# Manual wafer batch transfer tool, 300 mm

**Who and why**
- Process engineers split 25-wafer lots from an opened pod into two 13-slot carriers, and merge them again. Handling single wafers is slow and marks them.
- They need a hand-worked bench tool that moves wafers in batches.

**Goals**
- Split a lot into slots 1–13 and 14–25 in under three minutes, carrier changes included.
- Take or return either batch first, without touching the other.
- No wrong order of moves may drive the tool into wafers.
- Touch only the outer 7 mm of a wafer's underside.
- Pass nominal wafers by at least 0.8 mm on entry; lift them at least 2.5 mm off their shelves before moving them.
- At most 25 N at any handle.
- Wafers stay seated when a motion meets its end at 250 mm/s.

**Constraints**
- Bench space 1,050 x 600 x 550 mm, with handles in every position.
- Under 50 kg.
- ISO class 5 clean room with falling air; wiped with isopropanol. No power, compressed air or vacuum.
- 0.1 to 1,000 megohms from wafer to the bench's earth.

**Must fit**
- SEMI E57 seat: three pins, 12 mm across and 13 high. Two stand 80 mm toward the opening and 115 either side, one 120 behind the wafer axis.
- First wafer 44 mm above the seat, pitch 10 mm.
- SEMI M1 wafers, 300 x 0.775 mm, up to 2.2 mm off centre.
- Between the wafers, free lanes from 150 to 250 mm across, measured over both.
- Carrier 324 mm wide, 183 high. Full pod up to 9 kg.

**Volume and maker**
- 20 a year.
- An equipment builder with machining, sheet-metal, welding, printing and assembly shops, and suppliers for extrusions, castings, mouldings, coatings and motion parts.

---

## Thirteen wafers at once, at one station

Moving 25 wafers singly in three minutes leaves 7 s each, before any carrier is changed. I therefore move a whole batch on a comb of prongs that enters between the wafers.

Two stations facing each other, with the comb between them, would save the carrier change. But the comb's waiting place is 528 mm from the tool's front end, so a mirrored layout needs 1,056 mm, and the comb would have to turn round. One station fits: the wafers wait on the comb while the operator swaps pod and carrier.

A 25-level comb would take the lot in one stroke, but it can't enter the carrier. Slot 14 would lie 174 mm above the seat, and the carrier is 183 mm high. So the comb has 13 levels and moves up 120 mm, twelve pitches, for the second batch. Raising the pod instead means lifting 88 N; the comb weighs 34 N empty and 49 N with twelve wafers.

That gives three hand motions: 340 mm of travel, 120 mm between batches and 6 mm of pick-up. The travel leaves 40 mm between the rims of the waiting wafers and those at the station.

## The thirteenth pair must stay behind

A rigid comb, raised 120 mm, would put its lowest pair under slot 13 and take a wafer of the other batch. The lowest pair therefore has its own slide. At the lower batch a bar on the comb tips an acetal rocker, which holds the pair up. As the comb rises, the pair sinks 10 mm onto two screws in the carriage. Its pads then pass 5.2 mm under wafer 1.

## Prongs in a 10 mm pitch

The prongs are 200 mm over the pair and 192 mm inside, well within the free lanes. They are 4 mm wide and 5 mm high, with a 0.5 mm bed along most of the top. Lowered for entry, they clear the wafer below by 1.2 mm and the pads clear the one above by 1.2 mm.

A quarter of a wafer, 0.31 N at 243 mm, bends the 4.5 mm section by FL³/3EI = 0.26 mm; its own weight adds 0.12 mm. A section 1 mm lower would sag about 0.7 mm in all. I mill the prongs from the middle of stress-relieved 304 bar, so that they stay straight, and electropolish them.

Only pads of dissipative PEEK touch the wafer. Their seats reach 4.7 mm under a centred rim. Ramps of 45 degrees start 0.8 mm outside the rim and rise 1.5 mm, so a wafer 2.2 mm off centre still lands on them and slides in.

## Lifting by crank, balancing by magnets

The 6 mm lift comes from an eccentric of 3 mm throw under the upright that carries the comb. It rests just past top centre, so the load presses the crank onto its stop. Upright, comb and wafers weigh about 80 N, of which the balancers carry 44 N; 36 N x 3 / 143 mm is under 1 N at the knob, and the detent dominates.

For the 120 mm move a counterweight would add about 4.5 kg to 11.5 kg of moving parts, all to be stopped at each end. Two magnetic constant-force springs of 22 N do it instead, leaving 10 N up when empty and 5 N down when full. An air dashpot of 80 N s/m limits a released comb to about 0.13 m/s.

## Stopping without shaking wafers loose

Without friction, the ramps hold a wafer up to 0.5 x cos 40° = 0.38 g along the travel; friction of 0.3 about doubles that. On the way in, a damper of 160 N s/m meets the 11.5 kg at 250 mm/s with 40 N, and its return spring adds 2.5 N. That is 0.33 g with 13 wafers aboard and 0.37 g with only one. At home a shock absorber of 10 mm stroke has 9.5 mm for this; that it stays under 0.38 g isn't shown. Rubber buffers set the ends and magnets hold the carriage there.

The comb has a damper at its upper stop. Without it, a full comb pushed up at 250 mm/s would let its wafers hop v²/2g = 3.2 mm, above the 1.5 mm ramps. The damper's 60 N s/m and the dashpot's 80 N s/m brake the 5 kg with 35 N; return spring and unbalanced weight add 7.5 N. That is 0.87 g, so wafers on stiff prongs would stay down, and it takes less than 5 x 0.25 / 140 = 8.9 mm of the 9.5 mm that the damper gives.

## Moves that must not happen

Turning the crank between the ends would lift prongs into wafers, and turning it at home would send the comb in at the wrong height. A cam on its shaft therefore runs along a fixed rail, which blocks it everywhere but at the station.

Moving the comb to another batch inside a pod would be worse. A pawl, steered by a groove in the bed, keeps its beak above or below a bar on the comb once the carriage has left home. A latch lever with a PEEK tooth holds the batch at home.

## One datum for pins and prongs

The bed is a 160 x 40 profile with both rail seats milled in one set-up. The deck's pedestal stands in the same seats, so pins and comb share a datum. The 12 mm deck overhangs the pedestal by 104 mm at the two pins toward the comb; 53 N of pod weight bends it about 0.01 mm.

Around this stands a frame of 40 mm aluminium profiles. A welded frame would need machining afterwards to make its joints square; sawn profiles with bolted joints don't. Its rubber feet are 20 mm high. On 5 mm feet the crank's knob, on its right stop, would pass only 13 mm above the bench; now it passes at 28 mm, so the rubber can give 3 mm before fingers lack the 25 mm that they need (ISO 13854). The roof is open to the falling air, and the guides lie behind or below the wafers.

## Making twenty a year

Nothing here repays a mould or a die. Profiles are sawn, drilled and tapped; panels are laser-cut from 5052 sheet. Plates, housings and cheeks are milled from 6061, which asks for rounded inner corners and few set-ups. Pins and shafts are turned from stainless 303. The pawl and gate cam are milled from 17-4PH, because they rub. Anodising is masked at threads and joint faces, so that static drains from pads through prongs, comb, steel guides and bed to the earth stud.

Ball guides, magnetic springs, dampers, bearings, connectors and fasteners are bought.

## Order of assembly

Front beam, side beams and bed are joined first, then pedestal, depth stop, front posts and side rails. The carriage is built on the bench with upright, comb and latch, and run onto the rails from the rear. The rear frame closes behind it. The deck follows, and link, notch blocks and depth stop are set with a dummy wafer. Top, upper damper and panels come last; the damper goes in through the open roof, with thread locker on it and its nut.

## Check against the brief

- **Three minutes:** to be tested; I estimate two.
- **Either batch first:** met; the lowest pair stays behind and passes 5.2 mm under wafer 1.
- **No wrong move into wafers:** missed in part. Gate and interlock block changes during travel, and the crank turns only at the station. But the operator can still push the comb into a carrier at the upper batch. A raised comb can also still meet full slots, or be lowered with no carrier there and bring its wafers back too low for the next one's shelves. Feelers must bar it from both, touching wafers only under their outer 7 mm; another, which only the taller pod moves, must unlock entry at the upper batch. All these linkages are still to be worked out.
- **Outer 7 mm:** 4.7 + 2.2 = 6.9 mm as an off-centre wafer lands, 5.6 mm once it is seated; almost no margin, to be tested. The tolerances of pads, stops and wafer must be added first, and the seats shortened if the sum passes 7 mm.
- **0.8 mm on entry:** 1.1 mm at the tips after their own sag, before the guides give; to be tested.
- **2.5 mm lift:** 2.9 mm at the tips (3.3 less 0.4), before the guides give; to be tested.
- **25 N:** the latch lever is worst. Holding it open takes 6 N sideways. Lowering an empty comb takes 10 N against the balancers, 8 N of damping and, over the last 20 mm, 2.5 N to raise the lowest pair: 21 N with the latch. Raising a full one takes 5 N of weight, 8 N of damping and, over the last 10 mm, 8.5 N on the upper damper: 22 N with the latch. That leaves under 3 N for friction; to be tested. A latch spring of 1.5 mm wire instead of 1.25 mm would take 13 N and use up the 25 N before friction.
- **Seated at 250 mm/s:** a miss is predicted at the comb's lower stop; the rest is to be tested. At the comb's upper stop the damper brakes a full comb that is let go with 0.87 g, under the 1 g at which wafers lift; the spring of the prong tips must still be reckoned in. A hand that keeps pushing with 25 N brings it to the stop at 0.16 m/s, a hop of 1.3 mm, still below the 1.5 mm ramps. The lower stop is hard: the tips dip 250 x √(0.26 / 9,810) = 1.3 mm under a wafer, five times its static sag, and throw it off. A damper must be added there, and the 21 N for lowering an empty comb reckoned anew with it. Along the travel, up to 0.37 g against 0.38 g on the way in, so only friction gives a margin. At home 0.25² / (2 x 0.0095) = 3.3 m/s², or 0.34 g, is the least possible, and a real absorber peaks higher. Its force curve must be worked out, as must the jolt when a hand keeps pushing and meets the front buffer at 0.14 m/s; then both ends are to be tested.
- **Bench space:** met, 923 x 513 x 472 mm, with the crank to the right at home.
- **50 kg:** 42 kg estimated with an empty carrier; to be weighed.
- **ISO class 5 and earth path:** to be tested.
- **Isopropanol:** to be tested on the polyurethane buffers, the feet and their adhesive.
- **No power, compressed air or vacuum:** met; hands drive every motion, and the dashpot needs no supply.
- **9 kg pod:** met; the deck bends about 0.01 mm.
- **Seat and lanes:** met; pins to the given sizes, prongs between 192 and 200 mm across. The carrier ends 29 mm before the front posts, with nothing above it.

Weak spots, all still open:

- At the end of the in-stroke the latch knob stands 3.8 mm from the front post. The carriage must be pushed by the crank's knob, and the damper slows it before the gap closes. A finger caught there only swings the latch open, with 6 N at the knob or 6 x 136 / 77 = 11 N at the post's inner edge, and so gains 30 mm; the interlock keeps the comb at its batch. Still, the lever must be bent rearward until 25 mm stay free, or the gap be shielded.
- The upper damper stands up into the open roof and, at the end of the in-stroke, stops 16.5 mm from the front top beam, where fingers need 25 mm. By then the travel's damper holds a carriage pushed with 25 N to (25 - 2.5) / 160 = 0.14 m/s. The damper must move back, or a guard cover it.
- The latch tooth can come to rest on the end of a notch block; the interlock then keeps the carriage from going in. The instructions must tell the operator to pull the lever and finish the move.
- Dowel play can move the lowest prongs' tips by 0.1 mm. That leaves them 1.2 mm on entry, as only the wafer above is near, and 2.8 mm of lift, from which the guides' give must still be taken.

Not yet in the model:

- Release waits for the feelers and their linkages, for the damper at the comb's lower stop, and for the changes at the two finger gaps.

design.py (build123d, millimetres) builds the pieces and their assembly, and ends with product, the parts list, where each made piece names the folder of its shop programs. Its other words: bodies: what moves as one, the first standing still; joins: how the copies of a body hold; joints: a tree, each at 0 in the pose drawn; after: joints that move first; holds_by: the pair that keeps a setting, or hand, or load; stops: copies that meet at the end of a range; loops: pins that close a linkage; followers: pushed along until they touch; springs: their two ends; order: each copy with the way it comes from, and how far; show: about six seconds of the product at work; pushed: stays until it is moved on; carries: the load of its use; yearly: how many are made in a year; spec: the ratings, loads, sizes and flows of such a product; tools: tool points with their payload; harnesses: wires and cables with their ends, holds and runs, cut to length. Part 1 of 5:

FILE: design.py
"""Manual batch split tool for 300 mm wafers: a comb of 12 prong pairs and a thirteenth, pushed, lifted and set to its batch by hand."""

import math
from typing import NamedTuple

from build123d import *


X, Y, Z = Vector(1, 0, 0), Vector(0, 1, 0), Vector(0, 0, 1)
NEAR, FAR = -1, 1  # the operator stands on the near side
SIDES = (NEAR, FAR)
TIP, ROOT = -1, 1  # the ends of a prong
STANDING = (Align.CENTER, Align.CENTER, Align.MIN)
HANGING = (Align.CENTER, Align.CENTER, Align.MAX)

# Metric screws
THREAD_PITCH = {2.5: 0.45, 3: 0.5, 4: 0.7, 5: 0.8, 6: 1, 8: 1.25, 10: 1}  # M10 is fine
TAP_DRILL = {2.5: 2.05, 3: 2.5, 4: 3.3, 5: 4.2, 6: 5, 8: 6.8, 10: 9}
CLEARANCE_DRILL = {2.5: 2.9, 3: 3.4, 4: 4.5, 5: 5.5, 6: 6.6, 8: 9}
COUNTERBORE = {3: 6, 4: 7.5, 5: 9, 6: 11, 8: 15}
THREAD_RELIEF = {5: (3.8, 1.6), 6: (4.6, 2)}  # diameter, width
CAP, BUTTON, COUNTERSUNK, HEXAGON, SHOULDER = "ISO4762", "ISO7380", "ISO10642", "ISO4017", "low-head shoulder screw"
HEADS = {  # diameter, height, key
    CAP: {3: (5.5, 3, 2.5), 4: (7, 4, 3), 5: (8.5, 5, 4), 6: (10, 6, 5), 8: (13, 8, 6)},
    BUTTON: {2.5: (4.7, 1.4, 1.5), 4: (7.6, 2.2, 2.5), 5: (9.5, 2.75, 3), 6: (10.5, 3.3, 4), 8: (14, 4.4, 5)},
    COUNTERSUNK: {3: (6.72, 1.86, 2)},
    HEXAGON: {4: (8.1, 2.8, 7)},
    SHOULDER: {5: (10, 3, 3)},
}
SHOULDER_D, SHOULDER_L, SHOULDER_FIT = 6, 6, 0.04
HEAD_UNDER = 0.2  # of a sunk head, below the face
NUT_FLATS, NUT_H = {4: 7, 5: 8, 6: 10, 10: 13}, {4: 3.2, 5: 4.7, 6: 5.2}
WASHER_D, WASHER_BORE, WASHER_T = 12, {4: 4.3, 6: 6.4}, {4: 1, 6: 1.6}
CORNER_R = 3.5  # of milled inside corners


class Dowel(NamedTuple):
    """An ISO 2338 pin: half of it is pressed into one piece, and the other piece slips on with this play."""

    d: float
    length: float
    play: float


# Dowels
DOWEL, COMB_DOWEL = Dowel(4, 16, 0.02), Dowel(3, 8, 0.01)
DOWEL_FIT, DOWEL_ROOM = 0.02, 1
COLUMN_DOWEL_Y, HOUSING_DOWEL_Z, SEAM_DOWEL_Y = 25, 51, 46
CHEEK_DOWEL_X, CHEEK_DOWEL_Z = 718, (115, 146, 154, 253)  # their play is 0.1 at the lowest prongs' tips, 0.03 at the others

# Frame: smooth 40 mm profiles with 8 mm grooves
LENGTH, WIDTH, HEIGHT = 850, 450, 450
CELL, EDGE_R, SKIN = 40, 0.8, 2
HALF_CELL = CELL / 2
GROOVE, LIP = 8.4, 4.5
GROOVE_INSIDE, GROOVE_KNEE, GROOVE_FLOOR, GROOVE_DEPTH = 18, 8.5, 10, 13
CORNER_VOID = 7
FOOT_D, FOOT_H = 25, 20  # they lift the crank's knob 28 off the bench
BASE_Z = FOOT_H
FLOOR_Z, DECK_Z, TOP_Z = BASE_Z + CELL, BASE_Z + 2 * CELL, BASE_Z + HEIGHT
LINTEL_Z = TOP_Z - CELL
LOW_GROOVE_Z, HIGH_GROOVE_Z, TOP_GROOVE_Z = FLOOR_Z - HALF_CELL, DECK_Z - HALF_CELL, TOP_Z - HALF_CELL
OUTER_Y = WIDTH / 2
POST_Y, INNER_Y = OUTER_Y - HALF_CELL, OUTER_Y - CELL
CABIN_X = 357
BAY_X = (CABIN_X + CELL, LENGTH - CELL)
BAY_LENGTH, BAY_HEIGHT = BAY_X[1] - BAY_X[0], LINTEL_Z - FLOOR_Z
BAY_MID_X, BAY_MID_Z = sum(BAY_X) / 2, FLOOR_Z + BAY_HEIGHT / 2
FRONT_POST_X, REAR_POST_X = CABIN_X + HALF_CELL, LENGTH - HALF_CELL
LOW_RAIL_H = 16
LOW_RAIL_WEB = 12
LOW_RAIL_Z = BASE_Z + LOW_RAIL_H / 2
BED_CELLS = 4
BED_HALF = BED_CELLS * HALF_CELL
CONNECTOR_D, CONNECTOR_DEPTH, CONNECTOR_AXIS = 20, 14, 7.75
CAP_T, PLUG_D, KEY_HOLE_D = 2, 13, 7
PEG_GRIP, PEG_WALL, PEG_LEAD = 0.18, 1, 0.4
BAR_W, BAR_DEPTH = 20, 30
BAR_VOID, BAR_SCREW_SPAN, SIDE_BAR_SCREW_SPAN, STILE_SCREW_SPAN, STILE_STEPS = 10, 220, 160, 348, (-150, 0, 150)
END_BAR_SETBACK = 3  # room for the springs' sliders as the rear buffer gives
POST_GRIP = CELL - GROOVE_DEPTH
OPENED_L = 66  # of a front post's groove, behind the side beam
PANEL_T, PANEL_GAP, PANEL_R = 3.04, 0.5, 2
EARTH_Y = 140

# Station: SEMI E57 three-pin seat, SEMI M1 wafers of 300 mm
STATION_X = 188
WAFER_D, SLOTS, SLOT_PITCH, FIRST_SLOT = 300, 13, 10, 44
PIN_PLACES = ((80, -115), (80, 115), (-120, 0))
PIN_D, PIN_H, VEE_APEX = 12, 13, 14.5
SPIGOT_D, SPIGOT_L, PIN_THREAD, PIN_STUD_L = 8, 11, 6, 20
DECK_X, DECK_HALF = (CELL + BAR_W, 352), INNER_Y - BAR_W
DECK_T, DECK_GAP = 12, 0.5
DECK_MID_X, DECK_UNDER_Z = sum(DECK_X) / 2, DECK_Z - DECK_T
# The deck is dowelled to a pedestal that stands in the travel rails' seats, so pins and comb share one datum
PEDESTAL_X, PEDESTAL_Y, PEDESTAL_WEB_X, PEDESTAL_R, PEDESTAL_FOOT_H = (66, 164), (48, 102), (85, 125), 8, 2
PEDESTAL_SCREW_X, PEDESTAL_GRIP, DECK_SCREW_Y = (76, 154), 20, 92
PEDESTAL_SEAT_Z = FLOOR_Z - LIP + PEDESTAL_GRIP
DECK_BOND, BED_BOND, RING_T = Vector(210, 130, DECK_UNDER_Z), Vector(120, BED_HALF, LOW_GROOVE_Z), 0.8


class Guide(NamedTuple):
    """A miniature ball rail with its block, at catalogue sizes."""

    width: float
    rail_h: float
    sink: float
    pitch: float
    holes: int
    length: float
    height: float
    block_w: float
    block_l: float
    body_l: float
    block_gap: float
    across: float
    along: float
    thread: float


TRAVEL_GUIDE = Guide(15, 10, 4.5, 40, 16, 630, 16, 32, 42.1, 26.7, 4, 25, 20, 4)  # MGN15C
LIFT_GUIDE = Guide(12, 8, 4.5, 25, 7, 170, 13, 27, 34.7, 21.7, 3, 20, 15, 3.5)  # MGN12C
BATCH_GUIDE = Guide(9, 6.5, 3.5, 20, 16, 315, 10, 20, 28.9, 18.9, 2, 15, 10, 3)  # MGN9C
SEAL_STEP, GREASE_HOLE_D = 0.3, 1.2  # the blocks' end caps

# Carriage, drawn at home
STROKE = 340
TRAVEL_RAIL_X, TRAVEL_RAIL_Y, TRAVEL_BLOCK_X = 484, 60, (555, 720)
RAIL_SEAT_DEPTH, RAIL_SEAT_PLAY = 1, {NEAR: (0.1, 0), FAR: (0.5, 0.5)}  # on either side; the near seat's far wall is the datum
RAIL_SEATS_Y = [(side * TRAVEL_RAIL_Y - TRAVEL_GUIDE.width / 2 - near, side * TRAVEL_RAIL_Y + TRAVEL_GUIDE.width / 2 + far) for side, (near, far) in RAIL_SEAT_PLAY.items()]
RAIL_Z = FLOOR_Z - RAIL_SEAT_DEPTH
STRIP_W, STRIP_T = 14.287, 5  # stock flat, which lies 2 under each lip wherever it shifts
STRIP_X = (PEDESTAL_X[0], TRAVEL_RAIL_X + TRAVEL_GUIDE.length / 2)
CARRIAGE_X, CARRIAGE_HALF, CARRIAGE_Z = (524, 791), 82, (71, 86)
WINDOW_X, WINDOW_HALF, WINDOW_R = (585, 735), 28, 12
RELIEF_X, RELIEF_DEPTH = (743, 768), 5
PAWL_WINDOW_X, PAWL_WINDOW_Y = (741.5, 752.5), (12, 33)
BLOCK_SEAT_Z, BLOCK_SEAT_PLAY = RAIL_Z + TRAVEL_GUIDE.height, 1
COLUMN_X, COLUMN_TOP = (779, CARRIAGE_X[1]), 274
COLUMN_SCREW_Y = (-55, 0, 55)
DATUM_H = 1  # the land against which the near lift rail is set
GUSSET_T, GUSSET_FRONT, GUSSET_TOP, GUSSET_R, GUSSET_TOE = 8, 696, 163, 76, 10
GUSSET_Y = CARRIAGE_HALF + GUSSET_T
GUSSET_HOLES = [(x, 79.5) for x in (703, 738, 773)] + [(sum(COLUMN_X) / 2, z) for z in (92, 124, 156)]
CRANK_PIN_ROOM = 18  # in the near gusset, for the pin's head
STOP_L, STOP_W, STOP_H, STOP_GRIP = 14, 84, 24, 15
STOP_TAIL_T, STOP_TAIL_W, STOP_TAIL_R, STOP_FOOT_L, STOP_TAIL_SCREW_X = 9, 36, 7, 24, 370
BUFFER_D, BUFFER_H, BUFFER_THREAD, BUFFER_STUD, BUFFER_Z = 10, 5, 4, 8, 77.5
ABSORBER_STROKE, DAMPER_STROKE, STROKE_SPARE = 10, 50, 0.5
ABSORBER_M, ABSORBER_Z, ABSORBER_NUT_H, ABSORBER_HOLE_D, DAMPER_HOLE_D = 10, 73.5, 3, 11, 13
ABSORBER_ROD_D, ABSORBER_ROD_L, ABSORBER_L = 3, 12, 35  # the lengths without the stroke
ABSORBER_PISTON_D, ABSORBER_PISTON_L = 6, 3
# Two magnets beside each buffer pull with 6.5 N against the absorber's 2.5 N; its body stands 2 proud of them, so they never meet
CATCH_D, CATCH_H, CATCH_GAP, CATCH_ASIDE, CATCH_POCKET_D = 10, 5, 4, 34, 10.2
CATCH_PROUD = BUFFER_H - CATCH_GAP

# Crank and link, drawn raised
CRANK_X, CRANK_Z, CRANK_Y = 764, 49, (-257, -245)
CRANK_R, CRANK_TILT, CRANK_HUB_D, CRANK_TIP_D, CRANK_SWING = 143, 2, 31, 22, 180
KNOB_D, KNOB_FLAT = 32, 13
LOCK_BUSH_BORE, LOCK_BUSH_D, LOCK_BUSH_L, LOCK_BUSH_CIRCLE = 10, 23, 10, 17
HOUSING_X, HOUSING_Y, HOUSING_Z = (709, CARRIAGE_X[1]), (-169, -GUSSET_Y), (24, 77)
WELL_X, WELL_Y, WELL_R = (723, 779), -132, 1.5
HOUSING_SCREW_X, HOUSING_SCREW_Z = [sum(arm) / 2 for arm in zip(HOUSING_X, WELL_X)], (37, 65)
BEARING_BORE, BEARING_RACE, BEARING_D, BEARING_W = 12, 15.8, 24, 6  # F6901
BEARING_FLANGE_D, BEARING_FLANGE_T, BEARING_FLOAT = 26.5, 1.5, 0.1
BEARING_Y = (WELL_Y + BEARING_FLANGE_T, HOUSING_Y[0] - BEARING_FLANGE_T - BEARING_FLOAT)
BEARING_SLEEVE_BORE, BEARING_SLEEVE_L = 12.2, BEARING_Y[0] - BEARING_Y[1] - 2 * BEARING_W
SHAFT_D, SHAFT_END_Y, SLIP_FIT = 15, -115, 0.02
HOUSING_BORE = BEARING_D + SLIP_FIT  # H7
SHAFT_SEAT_D, SHAFT_END_D, SHAFT_SHANK_D = BEARING_BORE + 0.005, BEARING_BORE - SLIP_FIT, SHAFT_D - SLIP_FIT  # only the outer seat is tight, k5
HUB_D, HUB_BOSS_H = 20, 1
# ISO 8750 coiled spring pins, 5.3 across when free, in drilled H12 holes: 100 N on the knob shear one with 2.4 of the 15 kN that it bears
CROSS_PIN_D, CROSS_PIN_BORE, CROSS_PIN_GRIP, CROSS_PIN_Y = 5, 3, 0.04, -123
HUB_BORE_L = SHAFT_END_Y - BEARING_Y[0] + 0.5
# A dog on the hub meets a dowel at each end of the swing: 100 N on the knob bend the dowel with 90 MPa
DOG_W, DOG_T, DOG_REACH, DOG_ROOT_R = 10, 10, 21, 7
STOP_DOWEL_D, DOWEL_L, DOWEL_SUNK, DOWEL_RISE = 8, 20, 11, 17
THROW, PAST_CENTRE = 3, 9  # the weight presses the crank on its stop
# Gate: a rail on the sill runs in one of a cam's two grooves. It runs on past home, so the crank turns only at the station,
# and the carriage leaves that only with the crank on a stop
GATE_CAM_D, GATE_CAM_T, GATE_CAM_Y, GATE_PIN_L = 46, 10, -171, 40
GATE_RISE, GATE_GROOVE_W, GATE_GROOVE_DEPTH = 13, 5, 6.5
GATE_RAIL_H, GATE_RAIL_W, GATE_RAIL_T = 31.75, 9.525, 3.175  # stock angle
GATE_RAIL_X, GATE_SCREW_STEPS = (445.5, 790.5), (-130, 0, 130)
# Detent: a ball plunger in the housing sits in a dimple of the cam at either stop; with the weight it holds 5 N at the knob
DETENT_M, DETENT_L, DETENT_BALL_D, DETENT_STROKE, DETENT_GAP = 8, 16, 4.5, 1.5, 0.5
DIMPLE_D, DIMPLE_PLACE = 3.6, Vector(18, 6)
DETENT_OUT = DETENT_GAP + DIMPLE_D / 2 - (math.sqrt(2) - 1) * DETENT_BALL_D / 2
LINK_Y, STUD_X, STUD_Z = -96.5, 756, 142.5
ROD_END_D, ROD_END_W, ROD_END_L, BALL_D, BALL_W = 18, 6, 33, 11.1, 8  # ISO 12240-4, M5
SLEEVE_D, SLEEVE_FROM, SLEEVE_L, SLEEVE_HEAD_D, SLEEVE_HEAD_H, LOCK_NUT_H = 7.8, 19, 24, 9, 4, 2.5
# The link is a turnbuckle, left-handed on the rod end: a turn of the sleeve's hexagon either way trims the comb's height by 1.6
SLEEVE_LEFT_L, LINK_FROM = 16, 37
LINK_D, LINK_M, LINK_THREAD, EYE_D, EYE_W = 6, 5, 13, 10, 6
STUD_D, STUD_FLATS, STUD_FLAT_L, STUD_PIN_D, STUD_THREAD, LINK_BUSH_D = 9, 7, 6, 4, 10, 5.5
CLIP_GROOVE, CLIP_GROOVE_W, CLIP_D, CLIP_T = 3.2, 0.7, 7, 0.6  # DIN 6799

# Upright
UPRIGHT_X, UPRIGHT_HALF, UPRIGHT_Z, SEAM_Z = (751, 766), 78, (88.5, 417), 285
LIFT_RAIL_Y, LIFT_RAIL_Z, LIFT_BLOCK_Z = 37, 172, (111, 237)
BATCH_RAIL_Y, BATCH_RAIL_Z, BATCH_BLOCK_Z = 55, 246, (128.5, 166, 250)
BATCH_RISE = 120  # from stop to stop; each notch block is set with the comb on its stop
SPLICE_T, SPLICE_W, SPLICE_H, SPLICE_Y, SPLICE_PITCH = 8, 48, 40, 51, (30, 20)
NOSE_W, NOSE_L, NOSE_GRIP, NOSE_Z = 13, 22, 10, (267, 287)  # it reaches under the upper damper's rod
NOSE_SLOT_W, NOSE_SLOT_WEB = 16, 3
SLOT_RELIEF, SLOT_RELIEF_DEPTH = 11, UPRIGHT_X[1] - UPRIGHT_X[0] - NOSE_SLOT_WEB  # the pocket behind the slot
SLOT_RELIEF_WALL = 9  # between that pocket and the top edge, for the upper damper's thread
NOTCH_BLOCK_T, NOTCH_DEPTH, NOTCH_L, NOTCH_PLAY = 8, 5, 10, 0.1
LOWER_BLOCK_Z, LOWER_SLOT_Z = (226, 274), (244, 272)
UPPER_BLOCK_Z, UPPER_SLOT_Z = (315, 355), (317, 345)
SIDE_HOLE_Z = [258.5 + SLOT_PITCH * k for k in range(9)]

# Magnetic constant-force springs, 22 N each over 130 mm. The comb of twelve weighs 34 N empty and 49 N full: 10 N and 5 N are left to the hand.
SPRING_X, SPRING_Y = 803, 60
STATOR_D, STATOR_L, STATOR_TOP, SLIDER_D, SLIDER_L = 20, 140, 382.5, 12, 210
STATOR_THREAD_L, STATOR_FLATS, STATOR_FLATS_Z = 31, 19, (43, 58)
CLAMP_H, CLAMP_W, CLAMP_D, CLAMP_FILLET = 30, 38, 28, 5
CLAMP_EAR, CLAMP_EAR_W, CLAMP_SLIT, CLAMP_BOLT = 19, 14, 1.6, 14.5
CLAMP_STAGGER, CLAMP_GRIP, SLIDER_M, SLIDER_THREAD = 6, 7.8, 5, 10
# An air dashpot of 80 N s/m between them: let go, the comb drifts at about 0.1 m/s instead of falling
DASHPOT_Z, DASHPOT_L, DASHPOT_BORE, DASHPOT_HEAD, DASHPOT_VALVE_D, DASHPOT_VALVE_H = 231, 160, 16, 6, 8, 6
DASHPOT_ROD_D, DASHPOT_ROD_L, DASHPOT_PISTON_L, DASHPOT_LINK_D, DASHPOT_LINK_L, DASHPOT_STUD = 3, 146, 12, 7, 10, 5

# Comb, drawn at the lower batch
COMB_X = STATION_X + STROKE  # the wafers' axis
BACK_X, BACK_HALF, BACK_Z, SPLIT_Z = (729, UPRIGHT_X[0] - BATCH_GUIDE.height), 92, (111.5, 266), 149.5
FLANGE_X, FLANGE_W, FLANGE_R = 704, 20, 3
TAB_W, TAB_TOP, TAB_R = 12, 285, 5
SPACER_SCREW_Z = 125
# The thirteenth pair runs on its own two blocks. At the lower batch the comb's push bar tips a rocker, which holds that pair
# up against the comb: slots 1 to 13. As the comb rises to slots 14 to 25, the pair sinks a whole pitch onto two rest screws in the carriage,
# where the crank doesn't move it. A wafer that is left on it passes 3.4 under the first shelf
PAIR_DROP = SLOT_PITCH
PUSH_BAR_T, PUSH_BAR_W, PUSH_BAR_SCREW_Z = 8, 20, (156, 207, 258)
CROSS_RELIEF_Y, CROSS_RELIEF_DEPTH = (-12, 45), 1.5  # where the comb's bars hang behind the cross plate
ROCKER_Y, ROCKER_Z, ROCKER_REACH, ROCKER_ENDS, ROCKER_W, ROCKER_T, ROCKER_R = 24, 130, 12, (-36, 19), 12, 5.8, 2
ROCKER_SLOPE = PAIR_DROP / 2 / ROCKER_REACH
ROCKER_TILT, ROCKER_SLANT = math.degrees(math.atan(ROCKER_SLOPE)), math.hypot(1, ROCKER_SLOPE)
ROCKER_PIN_RISE = PAIR_DROP / 2 + ROCKER_SLANT * (ROCKER_W + DOWEL.d) / 2
PUSH_BAR_END_Z = ROCKER_Z - ROCKER_SLOPE * ROCKER_Y + ROCKER_SLANT * (ROCKER_W + PUSH_BAR_W) / 2  # the centre of its round end
REST_X, REST_Y = 737, 34
CHEEK_X, CHEEK_Y, CHEEK_SEAM = (660, 722), 100, 0.4
CHEEK_LEG_X, CHEEK_LEG_R, CHEEK_SCREW_X, CHEEK_SCREW_Z = 701, 7, 711, (118, 143, 159.5, 193, 226.5, 260)
PRONG_X, PRONG_H, PRONG_ROOT_H, PRONG_END_R, PRONG_SCREW_X = (407.5, 691.5), 5, 6, 2, (667, 687)
PRONG_W = 4
PRONG_NECK_L, PRONG_PLAY, PRONG_END_PLAY = 3, 0.05, 0.5  # the root lies on its seat's lower wall
PRONG_Y = CHEEK_Y - PRONG_W / 2
PRONG_Z = [SPLIT_Z + SLOT_PITCH * (k - 0.5) for k in range(SLOTS)]
# A wafer lies up to 2.24 off centre in its carrier: the seats reach 4.7 under its rim, and the 45 degree ramps 2.3 beyond it
PAD_X, PAD_KEY_X = (109, COMB_X - PRONG_X[0]), (113, 118)  # along the prong from the wafers' axis
PAD_SEAT, PAD_LIP_H, PAD_DEPTH = 0.3, 1.5, 3.5
PAD_PLAY = 0.8  # from the rim of a centred wafer to the ramp's foot
PAD_SKEW = math.degrees(math.asin((PRONG_Y - PRONG_W / 4) / (WAFER_D / 2 + PAD_PLAY)))  # at which the rim crosses the prong
PAD_RIDGE_X = (WAFER_D / 2 + PAD_PLAY) / math.cos(math.radians(PAD_SKEW)) - PRONG_Y * math.tan(math.radians(PAD_SKEW))
# The pads' bed runs on from one to the other: the seats stand 0.8 over the steel, of which the sag of wafer and prong takes 0.14
PAD_BED = 0.5
PAD_LEG, PAD_R = 0.8, 1  # the root pad leaves the prong three quarters of its section
ARM_Y, ARM_T, ARM_TAB_T, ARM_TAB_X, ARM_STEP_X = 104, 4, 3, 724, 743
ARM_ROOT_Z, ARM_END_Z, ARM_END_W, ARM_SCREW_X, ARM_SCREW_Z = (151, 211), 89, 20, 732, (161, 201)
ARM_BACK = ((750, ARM_ROOT_Z[1]), (797, 192), (816, 145), (815.5, 117))
ARM_THROAT = ((SPRING_X - ARM_END_W / 2, 107), (780, 138), (749, ARM_ROOT_Z[0]))
ARM_HOLES = ((770, 177.5, 36), (795, 152, 26), (802, 129, 16), (803.5, 110, 14))  # x, z, diameter
YOKE_T, YOKE_W, YOKE_SCREW_Y, YOKE_SCREW_SPAN, ARM_BOSS_H = 5.8, 18, 95.5, 9, 8
YOKE_ARCH, YOKE_ARCH_W, YOKE_CROWN_W = 3, 90, 104  # over the rear stop
# A spring's pull is constant while its slider stands 35 to 165 out of the stator: the yoke's sunk seats keep it between 36.5 and 162.5
YOKE_SEAT_DROP, YOKE_SEAT_W = 9, 14
YOKE_SEAT_Z = ARM_END_Z - YOKE_SEAT_DROP
SLIDER_Z, SLIDER_HOLE_D = YOKE_SEAT_Z + SHOULDER_L, 7.5  # each slider floats 0.75 in the yoke and finds its stator's axis

# Batch interlock, drawn open. A pawl hangs on the upright, and the shoe on its tail runs in a groove of the bed. That keeps its beak over the top
# of a bar on the comb, or under its foot, so that the comb stays at its batch though the latch is pulled. Only at home does a cam switch the shoe
# aside and the beak out. Between the batches the bar bars the beak's way back, and the cam holds the carriage by the shoe
TRACK_Y = HALF_CELL
PAWL_X, PAWL_Y, PAWL_Z, PAWL_T, PAWL_W, PAWL_END_W = 747, 24, 137, 7.8, 16, 10
PAWL_TAIL, PAWL_HEAD = 60, 126  # its ends from the pivot
PAWL_HEAD_ROOM, PAWL_SINK = 11, 2  # for the pivot screw's head
BEAK_L, BEAK_H, BEAK_R, BEAK_ROOT_R, BEAK_LEAD_IN, BEAK_PLAY = 7, 5, 0.8, 2.1, 0.6, 0.3
LOCK_BAR_Y, LOCK_BAR_SCREW_Z = (34, 44), (166, 236)
LOCK_BAR_Z = (PAWL_Z + PAWL_HEAD + BEAK_PLAY - BATCH_RISE, PAWL_Z + PAWL_HEAD - BEAK_H - BEAK_PLAY)
SHOE_D, SHOE_L, SHOE_PIN_D, SHOE_PIN_L, SHOE_PIN_SUNK = 7, 18, 5, 30, 10
SWITCH_X, SWITCH_W, SWITCH_T, SWITCH_SCREW_X = (730, 788), 36, 9, (761, 779)
SWITCH_SLOT, SWITCH_THROW, SWITCH_SLOPE, SWITCH_DWELL, SWITCH_MOUTH_R = 8.2, 4, 30, 2, 5
SWITCH_KEY_X, SWITCH_KEY_W, SWITCH_KEY_H = 755, GROOVE - 0.2, 0.8  # in the groove
PAWL_SWING = math.degrees(math.atan2(SWITCH_THROW, PAWL_Z - FLOOR_Z - SWITCH_T / 2))

# Latch lever, drawn engaged
LEVER_X, LEVER_Y, LEVER_Z, LEVER_H, LEVER_END_R = (755, 767), (-254.5, -88), 239.5, 21, 10
LEVER_UNDER_Z = LEVER_Z - LEVER_H / 2
PIVOT_X, PIVOT_Y, PIVOT_D, LUG_R, HEEL_X = 781, -108, 6, 7, 773
PIVOT_HEAD_D, PIVOT_HEAD_H = 13, 2
PIVOT_LEAD_IN = 2
BUSH_D, BUSH_L, BUSH_FLANGE_D, BUSH_FLANGE_T = 8, 7, 12, 1
FORK_X, FORK_Y, FORK_H, FORK_WEB_X, FORK_SCREW_PITCH = (727, PIVOT_X + LUG_R), PIVOT_Y - LUG_R, 51, 744.5, 20
FORK_GAP = LEVER_H + 2 * BUSH_FLANGE_T + 0.2
TOE_X, TOE_GAP, RIB_X, RIB_Y = 746.5, 0.3, 749.5, (-109, -105)  # between the notch blocks the lever shuts with its toe on a rib in the fork
KEEPER_T, KEEPER_H, KEEPER_SPAN, KEEPER_X, KEEPER_Y = 8, 10, 35, 779, -134
KEEPER_THROAT_R, KEEPER_END_R, KEEPER_SCREW_X = 7, 1, (750, 765)
SPRING_POST_Y, SPRING_POST_TOP, HEEL_Y = -118, 247.5, (-145, -139)
TOOTH_T, TOOTH_X, TOOTH_TAIL_Y, TOOTH_LEAD_IN, TOOTH_ROOT_R = 3, (752, 758), -106, 0.8, 1.7
TOOTH_SCREW_Y, TOOTH_ROOM = (-93, -101), 2
# The spring presses with 29 N: the lever starts to open at 3.8 N on its knob. Away from home the interlock then holds the comb
COIL_D, COIL_WIRE, COIL_TURNS, COIL_X, COIL_Y, COIL_FREE = 11, 1.25, 7.5, (760, 782), -126, 31.3
COIL_POCKET_D = COIL_D + 1
LATCH_SWING = 14


def about(middle, size):
    return middle - size / 2, middle + size / 2


def span(ends):
    return abs(ends[1] - ends[0])


def facing(point, way, across=None):
    """A place whose z points along way, and whose x along across."""
    return Plane(origin=point, z_dir=way, x_dir=across).location


def seats(points, way):
    return [facing(point, way) for point in points]


def on_both_sides(y, places):
    """Seats at the (x, z) places that look outward from the near and the far face at y."""
    return [facing((x, side * y, z), Y * side) for side in SIDES for x, z in places]


class Screws(NamedTuple):
    """Like screws: grip is what they pass through, sink the depth of their counterbores."""

    standard: str
    d: float
    length: float
    grip: float
    sink: float
    places: list


def sunk(d, length, thickness, mouths):
    """Cap screws through a piece of this thickness, their heads just under its face."""
    sink = HEADS[CAP][d][1] + HEAD_UNDER
    return Screws(CAP, d, length, round(thickness - sink, 2), sink, [at * Pos(Z=-sink) for at in mouths])


# Where each piece's origin lies
FRONT_BEAM_AT = facing((HALF_CELL, OUTER_Y, FLOOR_Z), -Y, X)
SIDE_BEAM_AT = {NEAR: facing((CELL, -POST_Y, FLOOR_Z), X, Y), FAR: facing((CELL, POST_Y, FLOOR_Z), X, Y)}
FRONT_POST_AT = {NEAR: facing((FRONT_POST_X, -POST_Y, BASE_Z), Z, X), FAR: facing((FRONT_POST_X, POST_Y, BASE_Z), Z, -Y)}
REAR_POST_AT = {NEAR: facing((REAR_POST_X, -POST_Y, BASE_Z), Z, Y), FAR: facing((REAR_POST_X, POST_Y, BASE_Z), Z, -X)}
TOP_BEAMS_AT = [facing((FRONT_POST_X, -OUTER_Y, TOP_GROOVE_Z), Y, X), facing((REAR_POST_X, OUTER_Y, TOP_GROOVE_Z), -Y, -X)]
TOP_RAILS_AT = [facing((BAY_X[0], -POST_Y, TOP_GROOVE_Z), X, -Z), facing((BAY_X[1], POST_Y, TOP_GROOVE_Z), -X, -Z)]
SIDE_RAILS_AT = [facing((BAY_X[0], -POST_Y, HIGH_GROOVE_Z), X, Y), facing((BAY_X[1], POST_Y, LOW_GROOVE_Z), -X, -Y)]
END_RAIL_AT = facing((REAR_POST_X, -INNER_Y, LOW_GROOVE_Z), Y, -X)
LOW_RAIL_AT = facing((BAY_X[0], -POST_Y, LOW_RAIL_Z), X, Y)
BED_AT = facing((CELL, 0, LOW_GROOVE_Z), X, Y)
STILES_AT = [
    facing((BAY_X[0], INNER_Y, BAY_MID_Z), Z, X),
    facing((BAY_X[1], INNER_Y, BAY_MID_Z), -Z, -X),
    facing((BAY_X[1], INNER_Y, BAY_MID_Z), Z, -Y),
    facing((BAY_X[1], -INNER_Y, BAY_MID_Z), -Z, Y),
]
LONG_BARS_AT = [facing((BAY_MID_X, INNER_Y, FLOOR_Z), -X, Z), facing((BAY_MID_X, INNER_Y, LINTEL_Z), X, -Z)]
SHORT_BARS_AT = [facing((BAY_X[1], 0, FLOOR_Z), Y, Z), facing((BAY_X[1], 0, LINTEL_Z), -Y, -Z)]
SIDE_PANEL_AT = facing((BAY_MID_X, INNER_Y + BAR_DEPTH, BAY_MID_Z), Y, -X)
END_PANEL_AT = facing((BAY_X[1] + BAR_DEPTH, 0, BAY_MID_Z), X, Y)
DECK_END_BAR_AT = facing((CELL, 0, DECK_Z), Y, X)
DECK_SIDE_BARS_AT = [facing((DECK_MID_X, side * INNER_Y, DECK_Z), X * side, Y * -side) for side in SIDES]
STATION_AT = Pos(STATION_X, 0, DECK_Z)
PINS_AT = [STATION_AT * facing((x, y, 0), Z, (-y, x, 0)) for x, y in PIN_PLACES]
PEDESTAL_AT = Pos(sum(PEDESTAL_X) / 2, 0, DECK_UNDER_Z)
GATE_RAIL_AT = facing((sum(GATE_RAIL_X) / 2, -INNER_Y, CRANK_Z + GATE_RISE - GATE_RAIL_T / 2), X, Y)
STOPS_AT = [
    Pos(CARRIAGE_X[0] - STROKE - BUFFER_H - STOP_L / 2, 0, FLOOR_Z),
    Pos(CARRIAGE_X[1] + BUFFER_H + STOP_L / 2, 0, FLOOR_Z) * Rot(Z=180),
]
BUFFERS_AT = [at * facing((STOP_L / 2, 0, BUFFER_Z - FLOOR_Z), X) for at in STOPS_AT]
CATCHES_AT = [  # the magnets' faces: in the two stops, then in the carriage's two ends
    *[at * facing((STOP_L / 2 + CATCH_PROUD, -CATCH_ASIDE, BUFFER_Z - FLOOR_Z), X) for at in STOPS_AT],
    *[facing((x, end * CATCH_ASIDE, BUFFER_Z), X * end) for x, end in zip(CARRIAGE_X, SIDES)],
]
ABSORBERS_AT = [at * facing((STOP_L / 2, CATCH_ASIDE, ABSORBER_Z - FLOOR_Z), X, Y) for at in STOPS_AT]
DAMPER_WEB = sorted(ABSORBERS_AT[0].position.X - x for x in PEDESTAL_WEB_X)  # the pedestal's web, along the damper
TRAVEL_RAILS_AT = [Pos(TRAVEL_RAIL_X, side * TRAVEL_RAIL_Y, RAIL_Z) for side in SIDES]
NUT_STRIPS_AT = [at * Pos(Z=RAIL_SEAT_DEPTH - LIP) for at in TRAVEL_RAILS_AT]
TRAVEL_BLOCKS_AT = [Pos(x, side * TRAVEL_RAIL_Y, RAIL_Z) for side in SIDES for x in TRAVEL_BLOCK_X]
LIFT_RAILS_AT = [facing((COLUMN_X[0], side * LIFT_RAIL_Y, LIFT_RAIL_Z), -X, Z) for side in SIDES]
LIFT_BLOCKS_AT = [facing((COLUMN_X[0], side * LIFT_RAIL_Y, z), -X, Z) for side in SIDES for z in LIFT_BLOCK_Z]
BATCH_RAILS_AT = [facing((UPRIGHT_X[0], side * BATCH_RAIL_Y, BATCH_RAIL_Z), -X, Z) for side in SIDES]
BATCH_BLOCKS_AT = [facing((UPRIGHT_X[0], side * BATCH_RAIL_Y, z), -X, Z) for side in SIDES for z in BATCH_BLOCK_Z]
CARRIAGE_AT = Pos(CARRIAGE_X[1], 0, CARRIAGE_Z[1])
GUSSET_AT = {side: CARRIAGE_AT * Pos(Y=side * CARRIAGE_HALF) for side in SIDES}
CLAMPS_AT = [facing((SPRING_X, y, COLUMN_TOP - CLAMP_H / 2), way, X) for y, way in ((-SPRING_Y, Z), (SPRING_Y, -Z), (0, Z))]
HOUSING_AT = Pos(CRANK_X, HOUSING_Y[1], CRANK_Z)
BEARINGS_AT = [facing((CRANK_X, y, CRANK_Z), Y * end) for y, end in zip(BEARING_Y, SIDES)]
DOWELS_AT = seats([(CRANK_X + (DOG_W + STOP_DOWEL_D) / 2, WELL_Y - DOWEL_SUNK, CRANK_Z + end * DOWEL_RISE) for end in SIDES], Y)
SHAFT_AT = facing((CRANK_X, SHAFT_END_Y, CRANK_Z), -Y, X)
HUB_AT = facing((CRANK_X, LINK_Y - BALL_W / 2, CRANK_Z), -Y, X)
CROSS_PIN_AT = facing((CRANK_X, CROSS_PIN_Y, CRANK_Z + HUB_D / 2), -Z)
GATE_CAM_AT = facing((CRANK_X, GATE_CAM_Y, CRANK_Z), -Y, X)
GATE_PIN_AT = GATE_CAM_AT * facing((0, 0, GATE_CAM_T / 2), X)
DIMPLES_AT = [GATE_CAM_AT * facing(DIMPLE_PLACE * end, -Z) for end in SIDES]
DETENT_AT = DIMPLES_AT[0] * facing((0, 0, DETENT_GAP), -Z)
CRANK_AT = facing((CRANK_X, CRANK_Y[1], CRANK_Z), -Y, -X) * Rot(Z=-CRANK_TILT)
CRANK_PIN = Vector(CRANK_X, LINK_Y, CRANK_Z) + (Z * THROW).rotate(Axis.Y, -PAST_CENTRE)
LINK_PIN = Vector(STUD_X, LINK_Y, STUD_Z)
LINK_L = (LINK_PIN - CRANK_PIN).length
LINK_AT = facing(CRANK_PIN, LINK_PIN - CRANK_PIN, Y)
STUD_AT = facing((STUD_X, -UPRIGHT_HALF, STUD_Z), -Y, X)
STUD_SHOULDER = -LINK_Y - UPRIGHT_HALF - EYE_W / 2 - 0.1
STUD_GROOVE = STUD_SHOULDER + EYE_W + 0.2
UPRIGHT_AT = Pos(UPRIGHT_X[0], 0, SEAM_Z)
SPLICES_AT = [facing((UPRIGHT_X[1], side * SPLICE_Y, SEAM_Z), X, Y) for side in SIDES]
LOWER_NOTCH_AT = Pos(UPRIGHT_X[0], -UPRIGHT_HALF, LEVER_UNDER_Z + TOOTH_T / 2)
UPPER_NOTCH_AT = LOWER_NOTCH_AT * Pos(Z=BATCH_RISE)
BACK_AT = Pos(BACK_X[1], 0, SPLIT_Z)
NOSE_AT = facing((BACK_X[1], 0, sum(NOSE_Z) / 2), X, Z)
# The upper damper hangs in the upright's top edge, its rod over the stop nose
UPPER_DAMPER_AT = facing((sum(UPRIGHT_X) / 2, 0, NOSE_Z[1] + BATCH_RISE + BUFFER_H), -Z)
UPPER_DAMPER_ROD_AT = UPPER_DAMPER_AT * Pos(Z=BUFFER_H + ABSORBER_STROKE - STROKE_SPARE)
UPPER_DAMPER_NUT_AT = Pos(sum(UPRIGHT_X) / 2, 0, UPRIGHT_Z[1])
SPACERS_AT = [Pos(BACK_X[0], side * (BACK_HALF - FLANGE_W / 2), SPLIT_Z) for side in SIDES]
ROCKER_AT = facing((UPRIGHT_X[0] - SHOULDER_L / 2, -ROCKER_Y, ROCKER_Z), X, -Y) * Rot(Z=-ROCKER_TILT)
RESTS_AT = [Pos(REST_X, side * REST_Y, CARRIAGE_Z[1]) * Rot(Z=90) for side in SIDES]
PAWL_AT = facing((PAWL_X, PAWL_Y, PAWL_Z), X, Y) * Rot(Z=PAWL_SWING)
SHOE_PIN_AT = PAWL_AT * facing((TRACK_Y - PAWL_Y, -PAWL_TAIL, 0), -Y)
SWITCH_AT = Pos(PAWL_X, TRACK_Y, FLOOR_Z)
SWITCH_BORE_AT = SWITCH_AT * Pos(X=-SWITCH_DWELL)
CHEEK_AT = {side: Pos(CHEEK_X[1], side * BACK_HALF, SPLIT_Z) for side in SIDES}
PRONGS_AT = [Pos(COMB_X, side * PRONG_Y, z) for side in SIDES for z in PRONG_Z]
ARM_AT = {side: Pos(SPRING_X, side * BACK_HALF, ARM_END_Z) for side in SIDES}
YOKE_AT = Pos(SPRING_X, 0, ARM_END_Z)
DASHPOT_ROD_AT = YOKE_AT * Pos(Z=YOKE_ARCH + YOKE_T)
PIVOT_AT = Pos(PIVOT_X, PIVOT_Y, LEVER_Z)
TOOTH_AT = Pos(LEVER_X[0], LEVER_Y[1], LEVER_UNDER_Z)
COIL_POCKET_AT = facing((COIL_X[1], COIL_Y, LEVER_Z), X)
PIVOT_WASHER_AT = PIVOT_AT * facing((0, 0, -FORK_H / 2), -Z)
KNOBS_AT = [CRANK_AT * Pos(CRANK_R, 0, CRANK_Y[1] - CRANK_Y[0]), facing((LEVER_X[0], LEVER_Y[0] + LEVER_H / 2, LEVER_Z), -X)]
EARTH_AT = facing((LENGTH, EARTH_Y, LOW_GROOVE_Z), X)

# Locating dowels: in the joint face, z from the piece that they are pressed into toward the one that slips on
COLUMN_DOWELS_AT = seats([(sum(COLUMN_X) / 2, side * COLUMN_DOWEL_Y, CARRIAGE_Z[1]) for side in SIDES], -Z)
HOUSING_DOWELS_AT = seats([(x, HOUSING_Y[1], HOUSING_DOWEL_Z) for x in HOUSING_SCREW_X], Y)
SEAM_DOWELS_AT = seats([(sum(UPRIGHT_X) / 2, side * SEAM_DOWEL_Y, SEAM_Z) for side in SIDES], Z)
DECK_DOWELS_AT = [PEDESTAL_AT * Pos(Y=side * DECK_SCREW_Y) for side in SIDES]
CHEEK_DOWELS_AT = on_both_sides(BACK_HALF, [(CHEEK_DOWEL_X, z) for z in CHEEK_DOWEL_Z])
SPACER_DOWELS_AT = seats([(BACK_X[0], at.position.Y, z) for at in SPACERS_AT for z in CHEEK_DOWEL_Z[:2]], -X)
ROCKER_PIN_AT = facing((BACK_X[1], -ROCKER_Y - ROCKER_REACH, ROCKER_Z + ROCKER_PIN_RISE), X)
REST_PIN_AT = facing((UPRIGHT_X[0], -ROCKER_Y - ROCKER_REACH, ROCKER_Z - ROCKER_PIN_RISE), -X)

# Round connectors: z out of the groove, x toward the joint
CONNECTORS_AT = [
    *[facing((CELL + HALF_CELL, side * INNER_Y, z), Y * -side, -X) for side in SIDES for z in (LOW_GROOVE_Z, HIGH_GROOVE_Z)],
    *[facing((x, side * BED_HALF, LOW_GROOVE_Z), Y * side, way) for x, way in ((CELL + HALF_CELL, -X), (BAY_X[1] - HALF_CELL, X)) for side in SIDES],
    *[facing((BAY_MID_X + end * (BAY_LENGTH - CELL) / 2, y, z), Z, X * end) for y, z in ((-POST_Y, DECK_Z), (POST_Y, FLOOR_Z)) for end in SIDES],
    *[facing((REAR_POST_X, side * (INNER_Y - HALF_CELL), FLOOR_Z), Z, Y * side) for side in SIDES],
]


def bar_seats(bars, apart):
    """Two seats on each inner bar, over the groove of the profile that it lies on."""
    return [at * facing((BAR_W / 2, HALF_CELL, end * apart / 2), X, Z * -end) for at in bars for end in SIDES]


def panel_seats(bars, steps):
    return [at * facing((BAR_W / 2, BAR_DEPTH + PANEL_T, step), Y) for at in bars for step in steps]


def rail_steps(guide):
    return [guide.pitch * (k - (guide.holes - 1) / 2) for k in range(guide.holes)]


def rail_seats(guide, rails):
    return [at * Pos(step, 0, guide.rail_h - guide.sink) for at in rails for step in rail_steps(guide)]


def block_holes(guide):
    return [(a * guide.along / 2, b * guide.across / 2, guide.height) for a in SIDES for b in SIDES]


def block_screws(guide, blocks, length, grip, sink):
    return Screws(CAP, 3, length, grip, sink, [at * Pos(x, y, z + grip) for at in blocks for x, y, z in block_holes(guide)])


# Screws of the frame
CONNECTOR_SCREWS = Screws(CAP, 6, 30, HALF_CELL, 0, [at * facing((0, 0, -CONNECTOR_AXIS), -X, -Z) for at in CONNECTORS_AT])
BEAM_SCREWS = Screws(BUTTON, 8, 20, LIP, 0, seats([(CABIN_X + LIP, side * POST_Y, z) for side in SIDES for z in (LOW_GROOVE_Z, HIGH_GROOVE_Z)], X))
LOW_RAIL_SCREWS = Screws(BUTTON, 6, 40, POST_GRIP, GROOVE_DEPTH, [facing((BAY_MID_X + end * (BAY_LENGTH / 2 + POST_GRIP), -POST_Y, LOW_RAIL_Z), X * end) for end in SIDES])
POST_SCREWS = Screws(BUTTON, 8, 20, LIP, 0, seats([(x, side * POST_Y, LINTEL_Z + LIP) for x in (FRONT_POST_X, REAR_POST_X) for side in SIDES], Z))
TOP_RAIL_SCREWS = Screws(BUTTON, 8, 20, LIP, 0, [facing((BAY_MID_X + end * (BAY_LENGTH / 2 + LIP), side * POST_Y, TOP_GROOVE_Z), X * end) for side in SIDES for end in SIDES])
BAR_SEATS = bar_seats(STILES_AT, STILE_SCREW_SPAN) + bar_seats([*SHORT_BARS_AT, DECK_END_BAR_AT, *LONG_BARS_AT], BAR_SCREW_SPAN) + bar_seats(DECK_SIDE_BARS_AT, SIDE_BAR_SCREW_SPAN)
BAR_SCREWS = Screws(CAP, 6, 20, BAR_W / 2, BAR_W / 2, BAR_SEATS)
PEDESTAL_SCREWS = Screws(CAP, 5, 25, PEDESTAL_GRIP, DECK_UNDER_Z - PEDESTAL_SEAT_Z, [Pos(x, side * TRAVEL_RAIL_Y, PEDESTAL_SEAT_Z) for side in SIDES for x in PEDESTAL_SCREW_X])
DECK_SCREWS = sunk(4, 30, DECK_UNDER_Z - RAIL_Z - PEDESTAL_FOOT_H, seats([(x, side * DECK_SCREW_Y, RAIL_Z + PEDESTAL_FOOT_H) for side in SIDES for x in PEDESTAL_SCREW_X], -Z))
GATE_SCREWS = Screws(BUTTON, 6, 14, GATE_RAIL_T, 0, [facing((GATE_RAIL_AT.position.X + step, GATE_RAIL_T - INNER_Y, HIGH_GROOVE_Z), Y, X) for step in GATE_SCREW_STEPS])
SIDE_PANEL_SCREWS = Screws(BUTTON, 4, 10, PANEL_T, 0, panel_seats(STILES_AT[:2], STILE_STEPS) + panel_seats(LONG_BARS_AT, [0]))
END_PANEL_SCREWS = Screws(BUTTON, 4, 10, PANEL_T, 0, panel_seats(STILES_AT[2:], STILE_STEPS) + panel_seats(SHORT_BARS_AT, [0]))
STOP_SCREWS = Screws(CAP, 6, 25, STOP_GRIP, STOP_H - STOP_GRIP, [STOPS_AT[1] * Pos(0, side * HALF_CELL, STOP_GRIP) for side in SIDES])
DEPTH_STOP_SCREWS = sunk(6, 12, STOP_TAIL_T, [Pos(STOP_TAIL_SCREW_X, side * HALF_CELL, FLOOR_Z + STOP_TAIL_T) for side in SIDES])
SWITCH_SCREWS = sunk(6, 12, SWITCH_T, [Pos(x, TRACK_Y, FLOOR_Z + SWITCH_T) for x in SWITCH_SCREW_X])
SWITCH_HOLES = SWITCH_SCREWS._replace(grip=SWITCH_SCREWS.grip + SWITCH_KEY_H)
BUFFER_HOLES = Screws("stud", BUFFER_THREAD, BUFFER_STUD, 0, 0, BUFFERS_AT)
ABSORBER_HOLES = Screws("stud", ABSORBER_M, ABSORBER_L, 0, 0, ABSORBERS_AT)

TRAVEL_RAIL_SCREWS = Screws(CAP, 3, 14, TRAVEL_GUIDE.rail_h - TRAVEL_GUIDE.sink + LIP - RAIL_SEAT_DEPTH, 0, rail_seats(TRAVEL_GUIDE, TRAVEL_RAILS_AT))
EARTH_STUD = Screws(CAP, 5, 45, POST_GRIP, GROOVE_DEPTH, [EARTH_AT * facing((0, 0, -POST_GRIP), -Z)])
DECK_BOND_SCREW = Screws(BUTTON, 4, 8, RING_T, 0, [facing(DECK_BOND - Z * RING_T, -Z)])
BED_BOND_SCREW = Screws(BUTTON, 6, 12, RING_T, 0, [facing(BED_BOND + Y * RING_T, Y, X)])

# Screws of the carriage and the upright
TRAVEL_BLOCK_SCREWS = block_screws(TRAVEL_GUIDE, TRAVEL_BLOCKS_AT, 10, 6.5, 4.5)
COLUMN_SCREWS = sunk(5, 20, span(CARRIAGE_Z), seats([(sum(COLUMN_X) / 2, y, CARRIAGE_Z[0]) for y in COLUMN_SCREW_Y], -Z))
REST_SCREW_OUT = BACK_Z[0] - PAIR_DROP - HEADS[HEXAGON][4][1] - CARRIAGE_Z[1]
REST_SCREWS = Screws(HEXAGON, 4, 20, REST_SCREW_OUT, 0, [at * Pos(Z=REST_SCREW_OUT) for at in RESTS_AT])
GUSSET_SCREWS = sunk(5, 12, GUSSET_T, on_both_sides(GUSSET_Y, GUSSET_HOLES))
HOUSING_SCREWS = sunk(5, 12, GUSSET_T, seats([(x, -CARRIAGE_HALF, z) for x in HOUSING_SCREW_X for z in HOUSING_SCREW_Z], Y))
CLAMP_SEATS = [at * facing((COLUMN_X[1] - CLAMP_GRIP - SPRING_X, side * CLAMP_BOLT, side * CLAMP_STAGGER), -X) for at in CLAMPS_AT for side in SIDES]
CLAMP_SCREWS = Screws(CAP, 4, 16, CLAMP_GRIP, span(COLUMN_X) + DATUM_H - CLAMP_GRIP, CLAMP_SEATS)
PINCH_SCREWS = Screws(CAP, 4, 14, CLAMP_EAR_W / 2, 4, [at * facing((CLAMP_BOLT, -CLAMP_EAR_W / 2, 0), -Y) for at in CLAMPS_AT])
CRANK_PIN_SCREW = Screws(CAP, 5, 16, BALL_W, 0, [facing(CRANK_PIN + Y * (BALL_W / 2), Y)])
DETENT_HOLE = Screws("stud", DETENT_M, DETENT_L, HOUSING_Y[0] - GATE_CAM_Y - DETENT_GAP, 0, [DETENT_AT])
LOCK_BUSH_HOLES = [(X * (LOCK_BUSH_CIRCLE / 2)).rotate(Axis.Z, 45 + 90 * k) + Z * LOCK_BUSH_L for k in range(4)]
LOCK_BUSH_SCREWS = Screws(CAP, 3, 8, 0, 0, [CRANK_AT * Pos(hole) for hole in LOCK_BUSH_HOLES])
KNOB_SCREWS = sunk(6, 16, span(LEVER_X), [at * facing((0, 0, -span(LEVER_X)), -Z) for at in KNOBS_AT])
LIFT_RAIL_SCREWS = Screws(CAP, 3, 10, LIFT_GUIDE.rail_h - LIFT_GUIDE.sink, 0, rail_seats(LIFT_GUIDE, LIFT_RAILS_AT))
LIFT_BLOCK_SCREWS = block_screws(LIFT_GUIDE, LIFT_BLOCKS_AT, 14, 11, 4)
BATCH_RAIL_SCREWS = Screws(CAP, 3, 8, BATCH_GUIDE.rail_h - BATCH_GUIDE.sink, 0, rail_seats(BATCH_GUIDE, BATCH_RAILS_AT))
SPLICE_SCREWS = sunk(4, 12, SPLICE_T, [at * Pos(a * SPLICE_PITCH[0] / 2, b * SPLICE_PITCH[1] / 2, SPLICE_T) for at in SPLICES_AT for a in SIDES for b in SIDES])
SIDE_HOLES = sunk(3, 10, NOTCH_BLOCK_T, seats([(sum(UPRIGHT_X) / 2, -UPRIGHT_HALF - NOTCH_BLOCK_T, z) for z in SIDE_HOLE_Z], -Y))
STUD_HOLE = Screws("stud", LINK_M, STUD_THREAD, 0, 0, [STUD_AT])
NOTCH_SCREWS = SIDE_HOLES._replace(places=SIDE_HOLES.places[:2] + SIDE_HOLES.places[-2:])

# Screws of the comb and the latch
BATCH_BLOCK_SCREWS = block_screws(BATCH_GUIDE, BATCH_BLOCKS_AT, 10, 7.5, 4.5)  # they end 0.5 short of the blocks' 3 mm threads
PUSH_BAR_SCREWS = sunk(4, 14, span(BACK_X), seats([(BACK_X[0], 0, z) for z in PUSH_BAR_SCREW_Z], -X))
ROCKER_SCREW = Screws(SHOULDER, 5, 14, SHOULDER_L, 0, [ROCKER_AT * facing((0, 0, -SHOULDER_L / 2), -Z)])
PAWL_SCREW = ROCKER_SCREW._replace(places=[facing((UPRIGHT_X[0] - SHOULDER_L, PAWL_Y, PAWL_Z), -X)])
PAWL_KEYHOLE = [x - UPRIGHT_X[0] + SHOULDER_L for x in BACK_X]  # the cross plate, along that screw
LOCK_BAR_SCREWS = sunk(4, 14, span(BACK_X), seats([(BACK_X[0], sum(LOCK_BAR_Y) / 2, z) for z in LOCK_BAR_SCREW_Z], -X))
NOSE_SCREW = Screws(CAP, 4, 16, NOSE_GRIP, NOSE_L - NOSE_GRIP, [NOSE_AT * Pos(Z=NOSE_GRIP)])
SPACER_SCREWS = sunk(5, 30, BACK_X[0] - FLANGE_X, seats([(FLANGE_X, at.position.Y, SPACER_SCREW_Z) for at in SPACERS_AT], -X))
CHEEK_SCREWS = sunk(4, 12, CHEEK_Y - BACK_HALF, on_both_sides(CHEEK_Y, [(CHEEK_SCREW_X, z) for z in CHEEK_SCREW_Z]))
PRONG_SCREWS = Screws(BUTTON, 2.5, 8, PRONG_W, 0, on_both_sides(CHEEK_Y, [(x, z) for z in PRONG_Z for x in PRONG_SCREW_X]))
ARM_SCREWS = Screws(BUTTON, 5, 12, ARM_TAB_T, 0, on_both_sides(BACK_HALF + ARM_TAB_T, [(ARM_SCREW_X, z) for z in ARM_SCREW_Z]))
YOKE_SCREWS = Screws(COUNTERSUNK, 3, 12, YOKE_T, 0, seats([(x, side * YOKE_SCREW_Y, ARM_END_Z) for side in SIDES for x in about(SPRING_X, YOKE_SCREW_SPAN)], -Z))
SLIDER_SCREWS = ROCKER_SCREW._replace(places=seats([(SPRING_X, side * SPRING_Y, YOKE_SEAT_Z) for side in SIDES], -Z))
DASHPOT_HOLE = Screws("stud", DASHPOT_ROD_D, DASHPOT_STUD, 0, 0, [DASHPOT_ROD_AT])
FORK_SCREWS = sunk(5, 30, -FORK_Y - BACK_HALF, seats([(sum(BACK_X) / 2, FORK_Y, LEVER_Z + k * FORK_SCREW_PITCH) for k in (-1, 0, 1)], -Y))
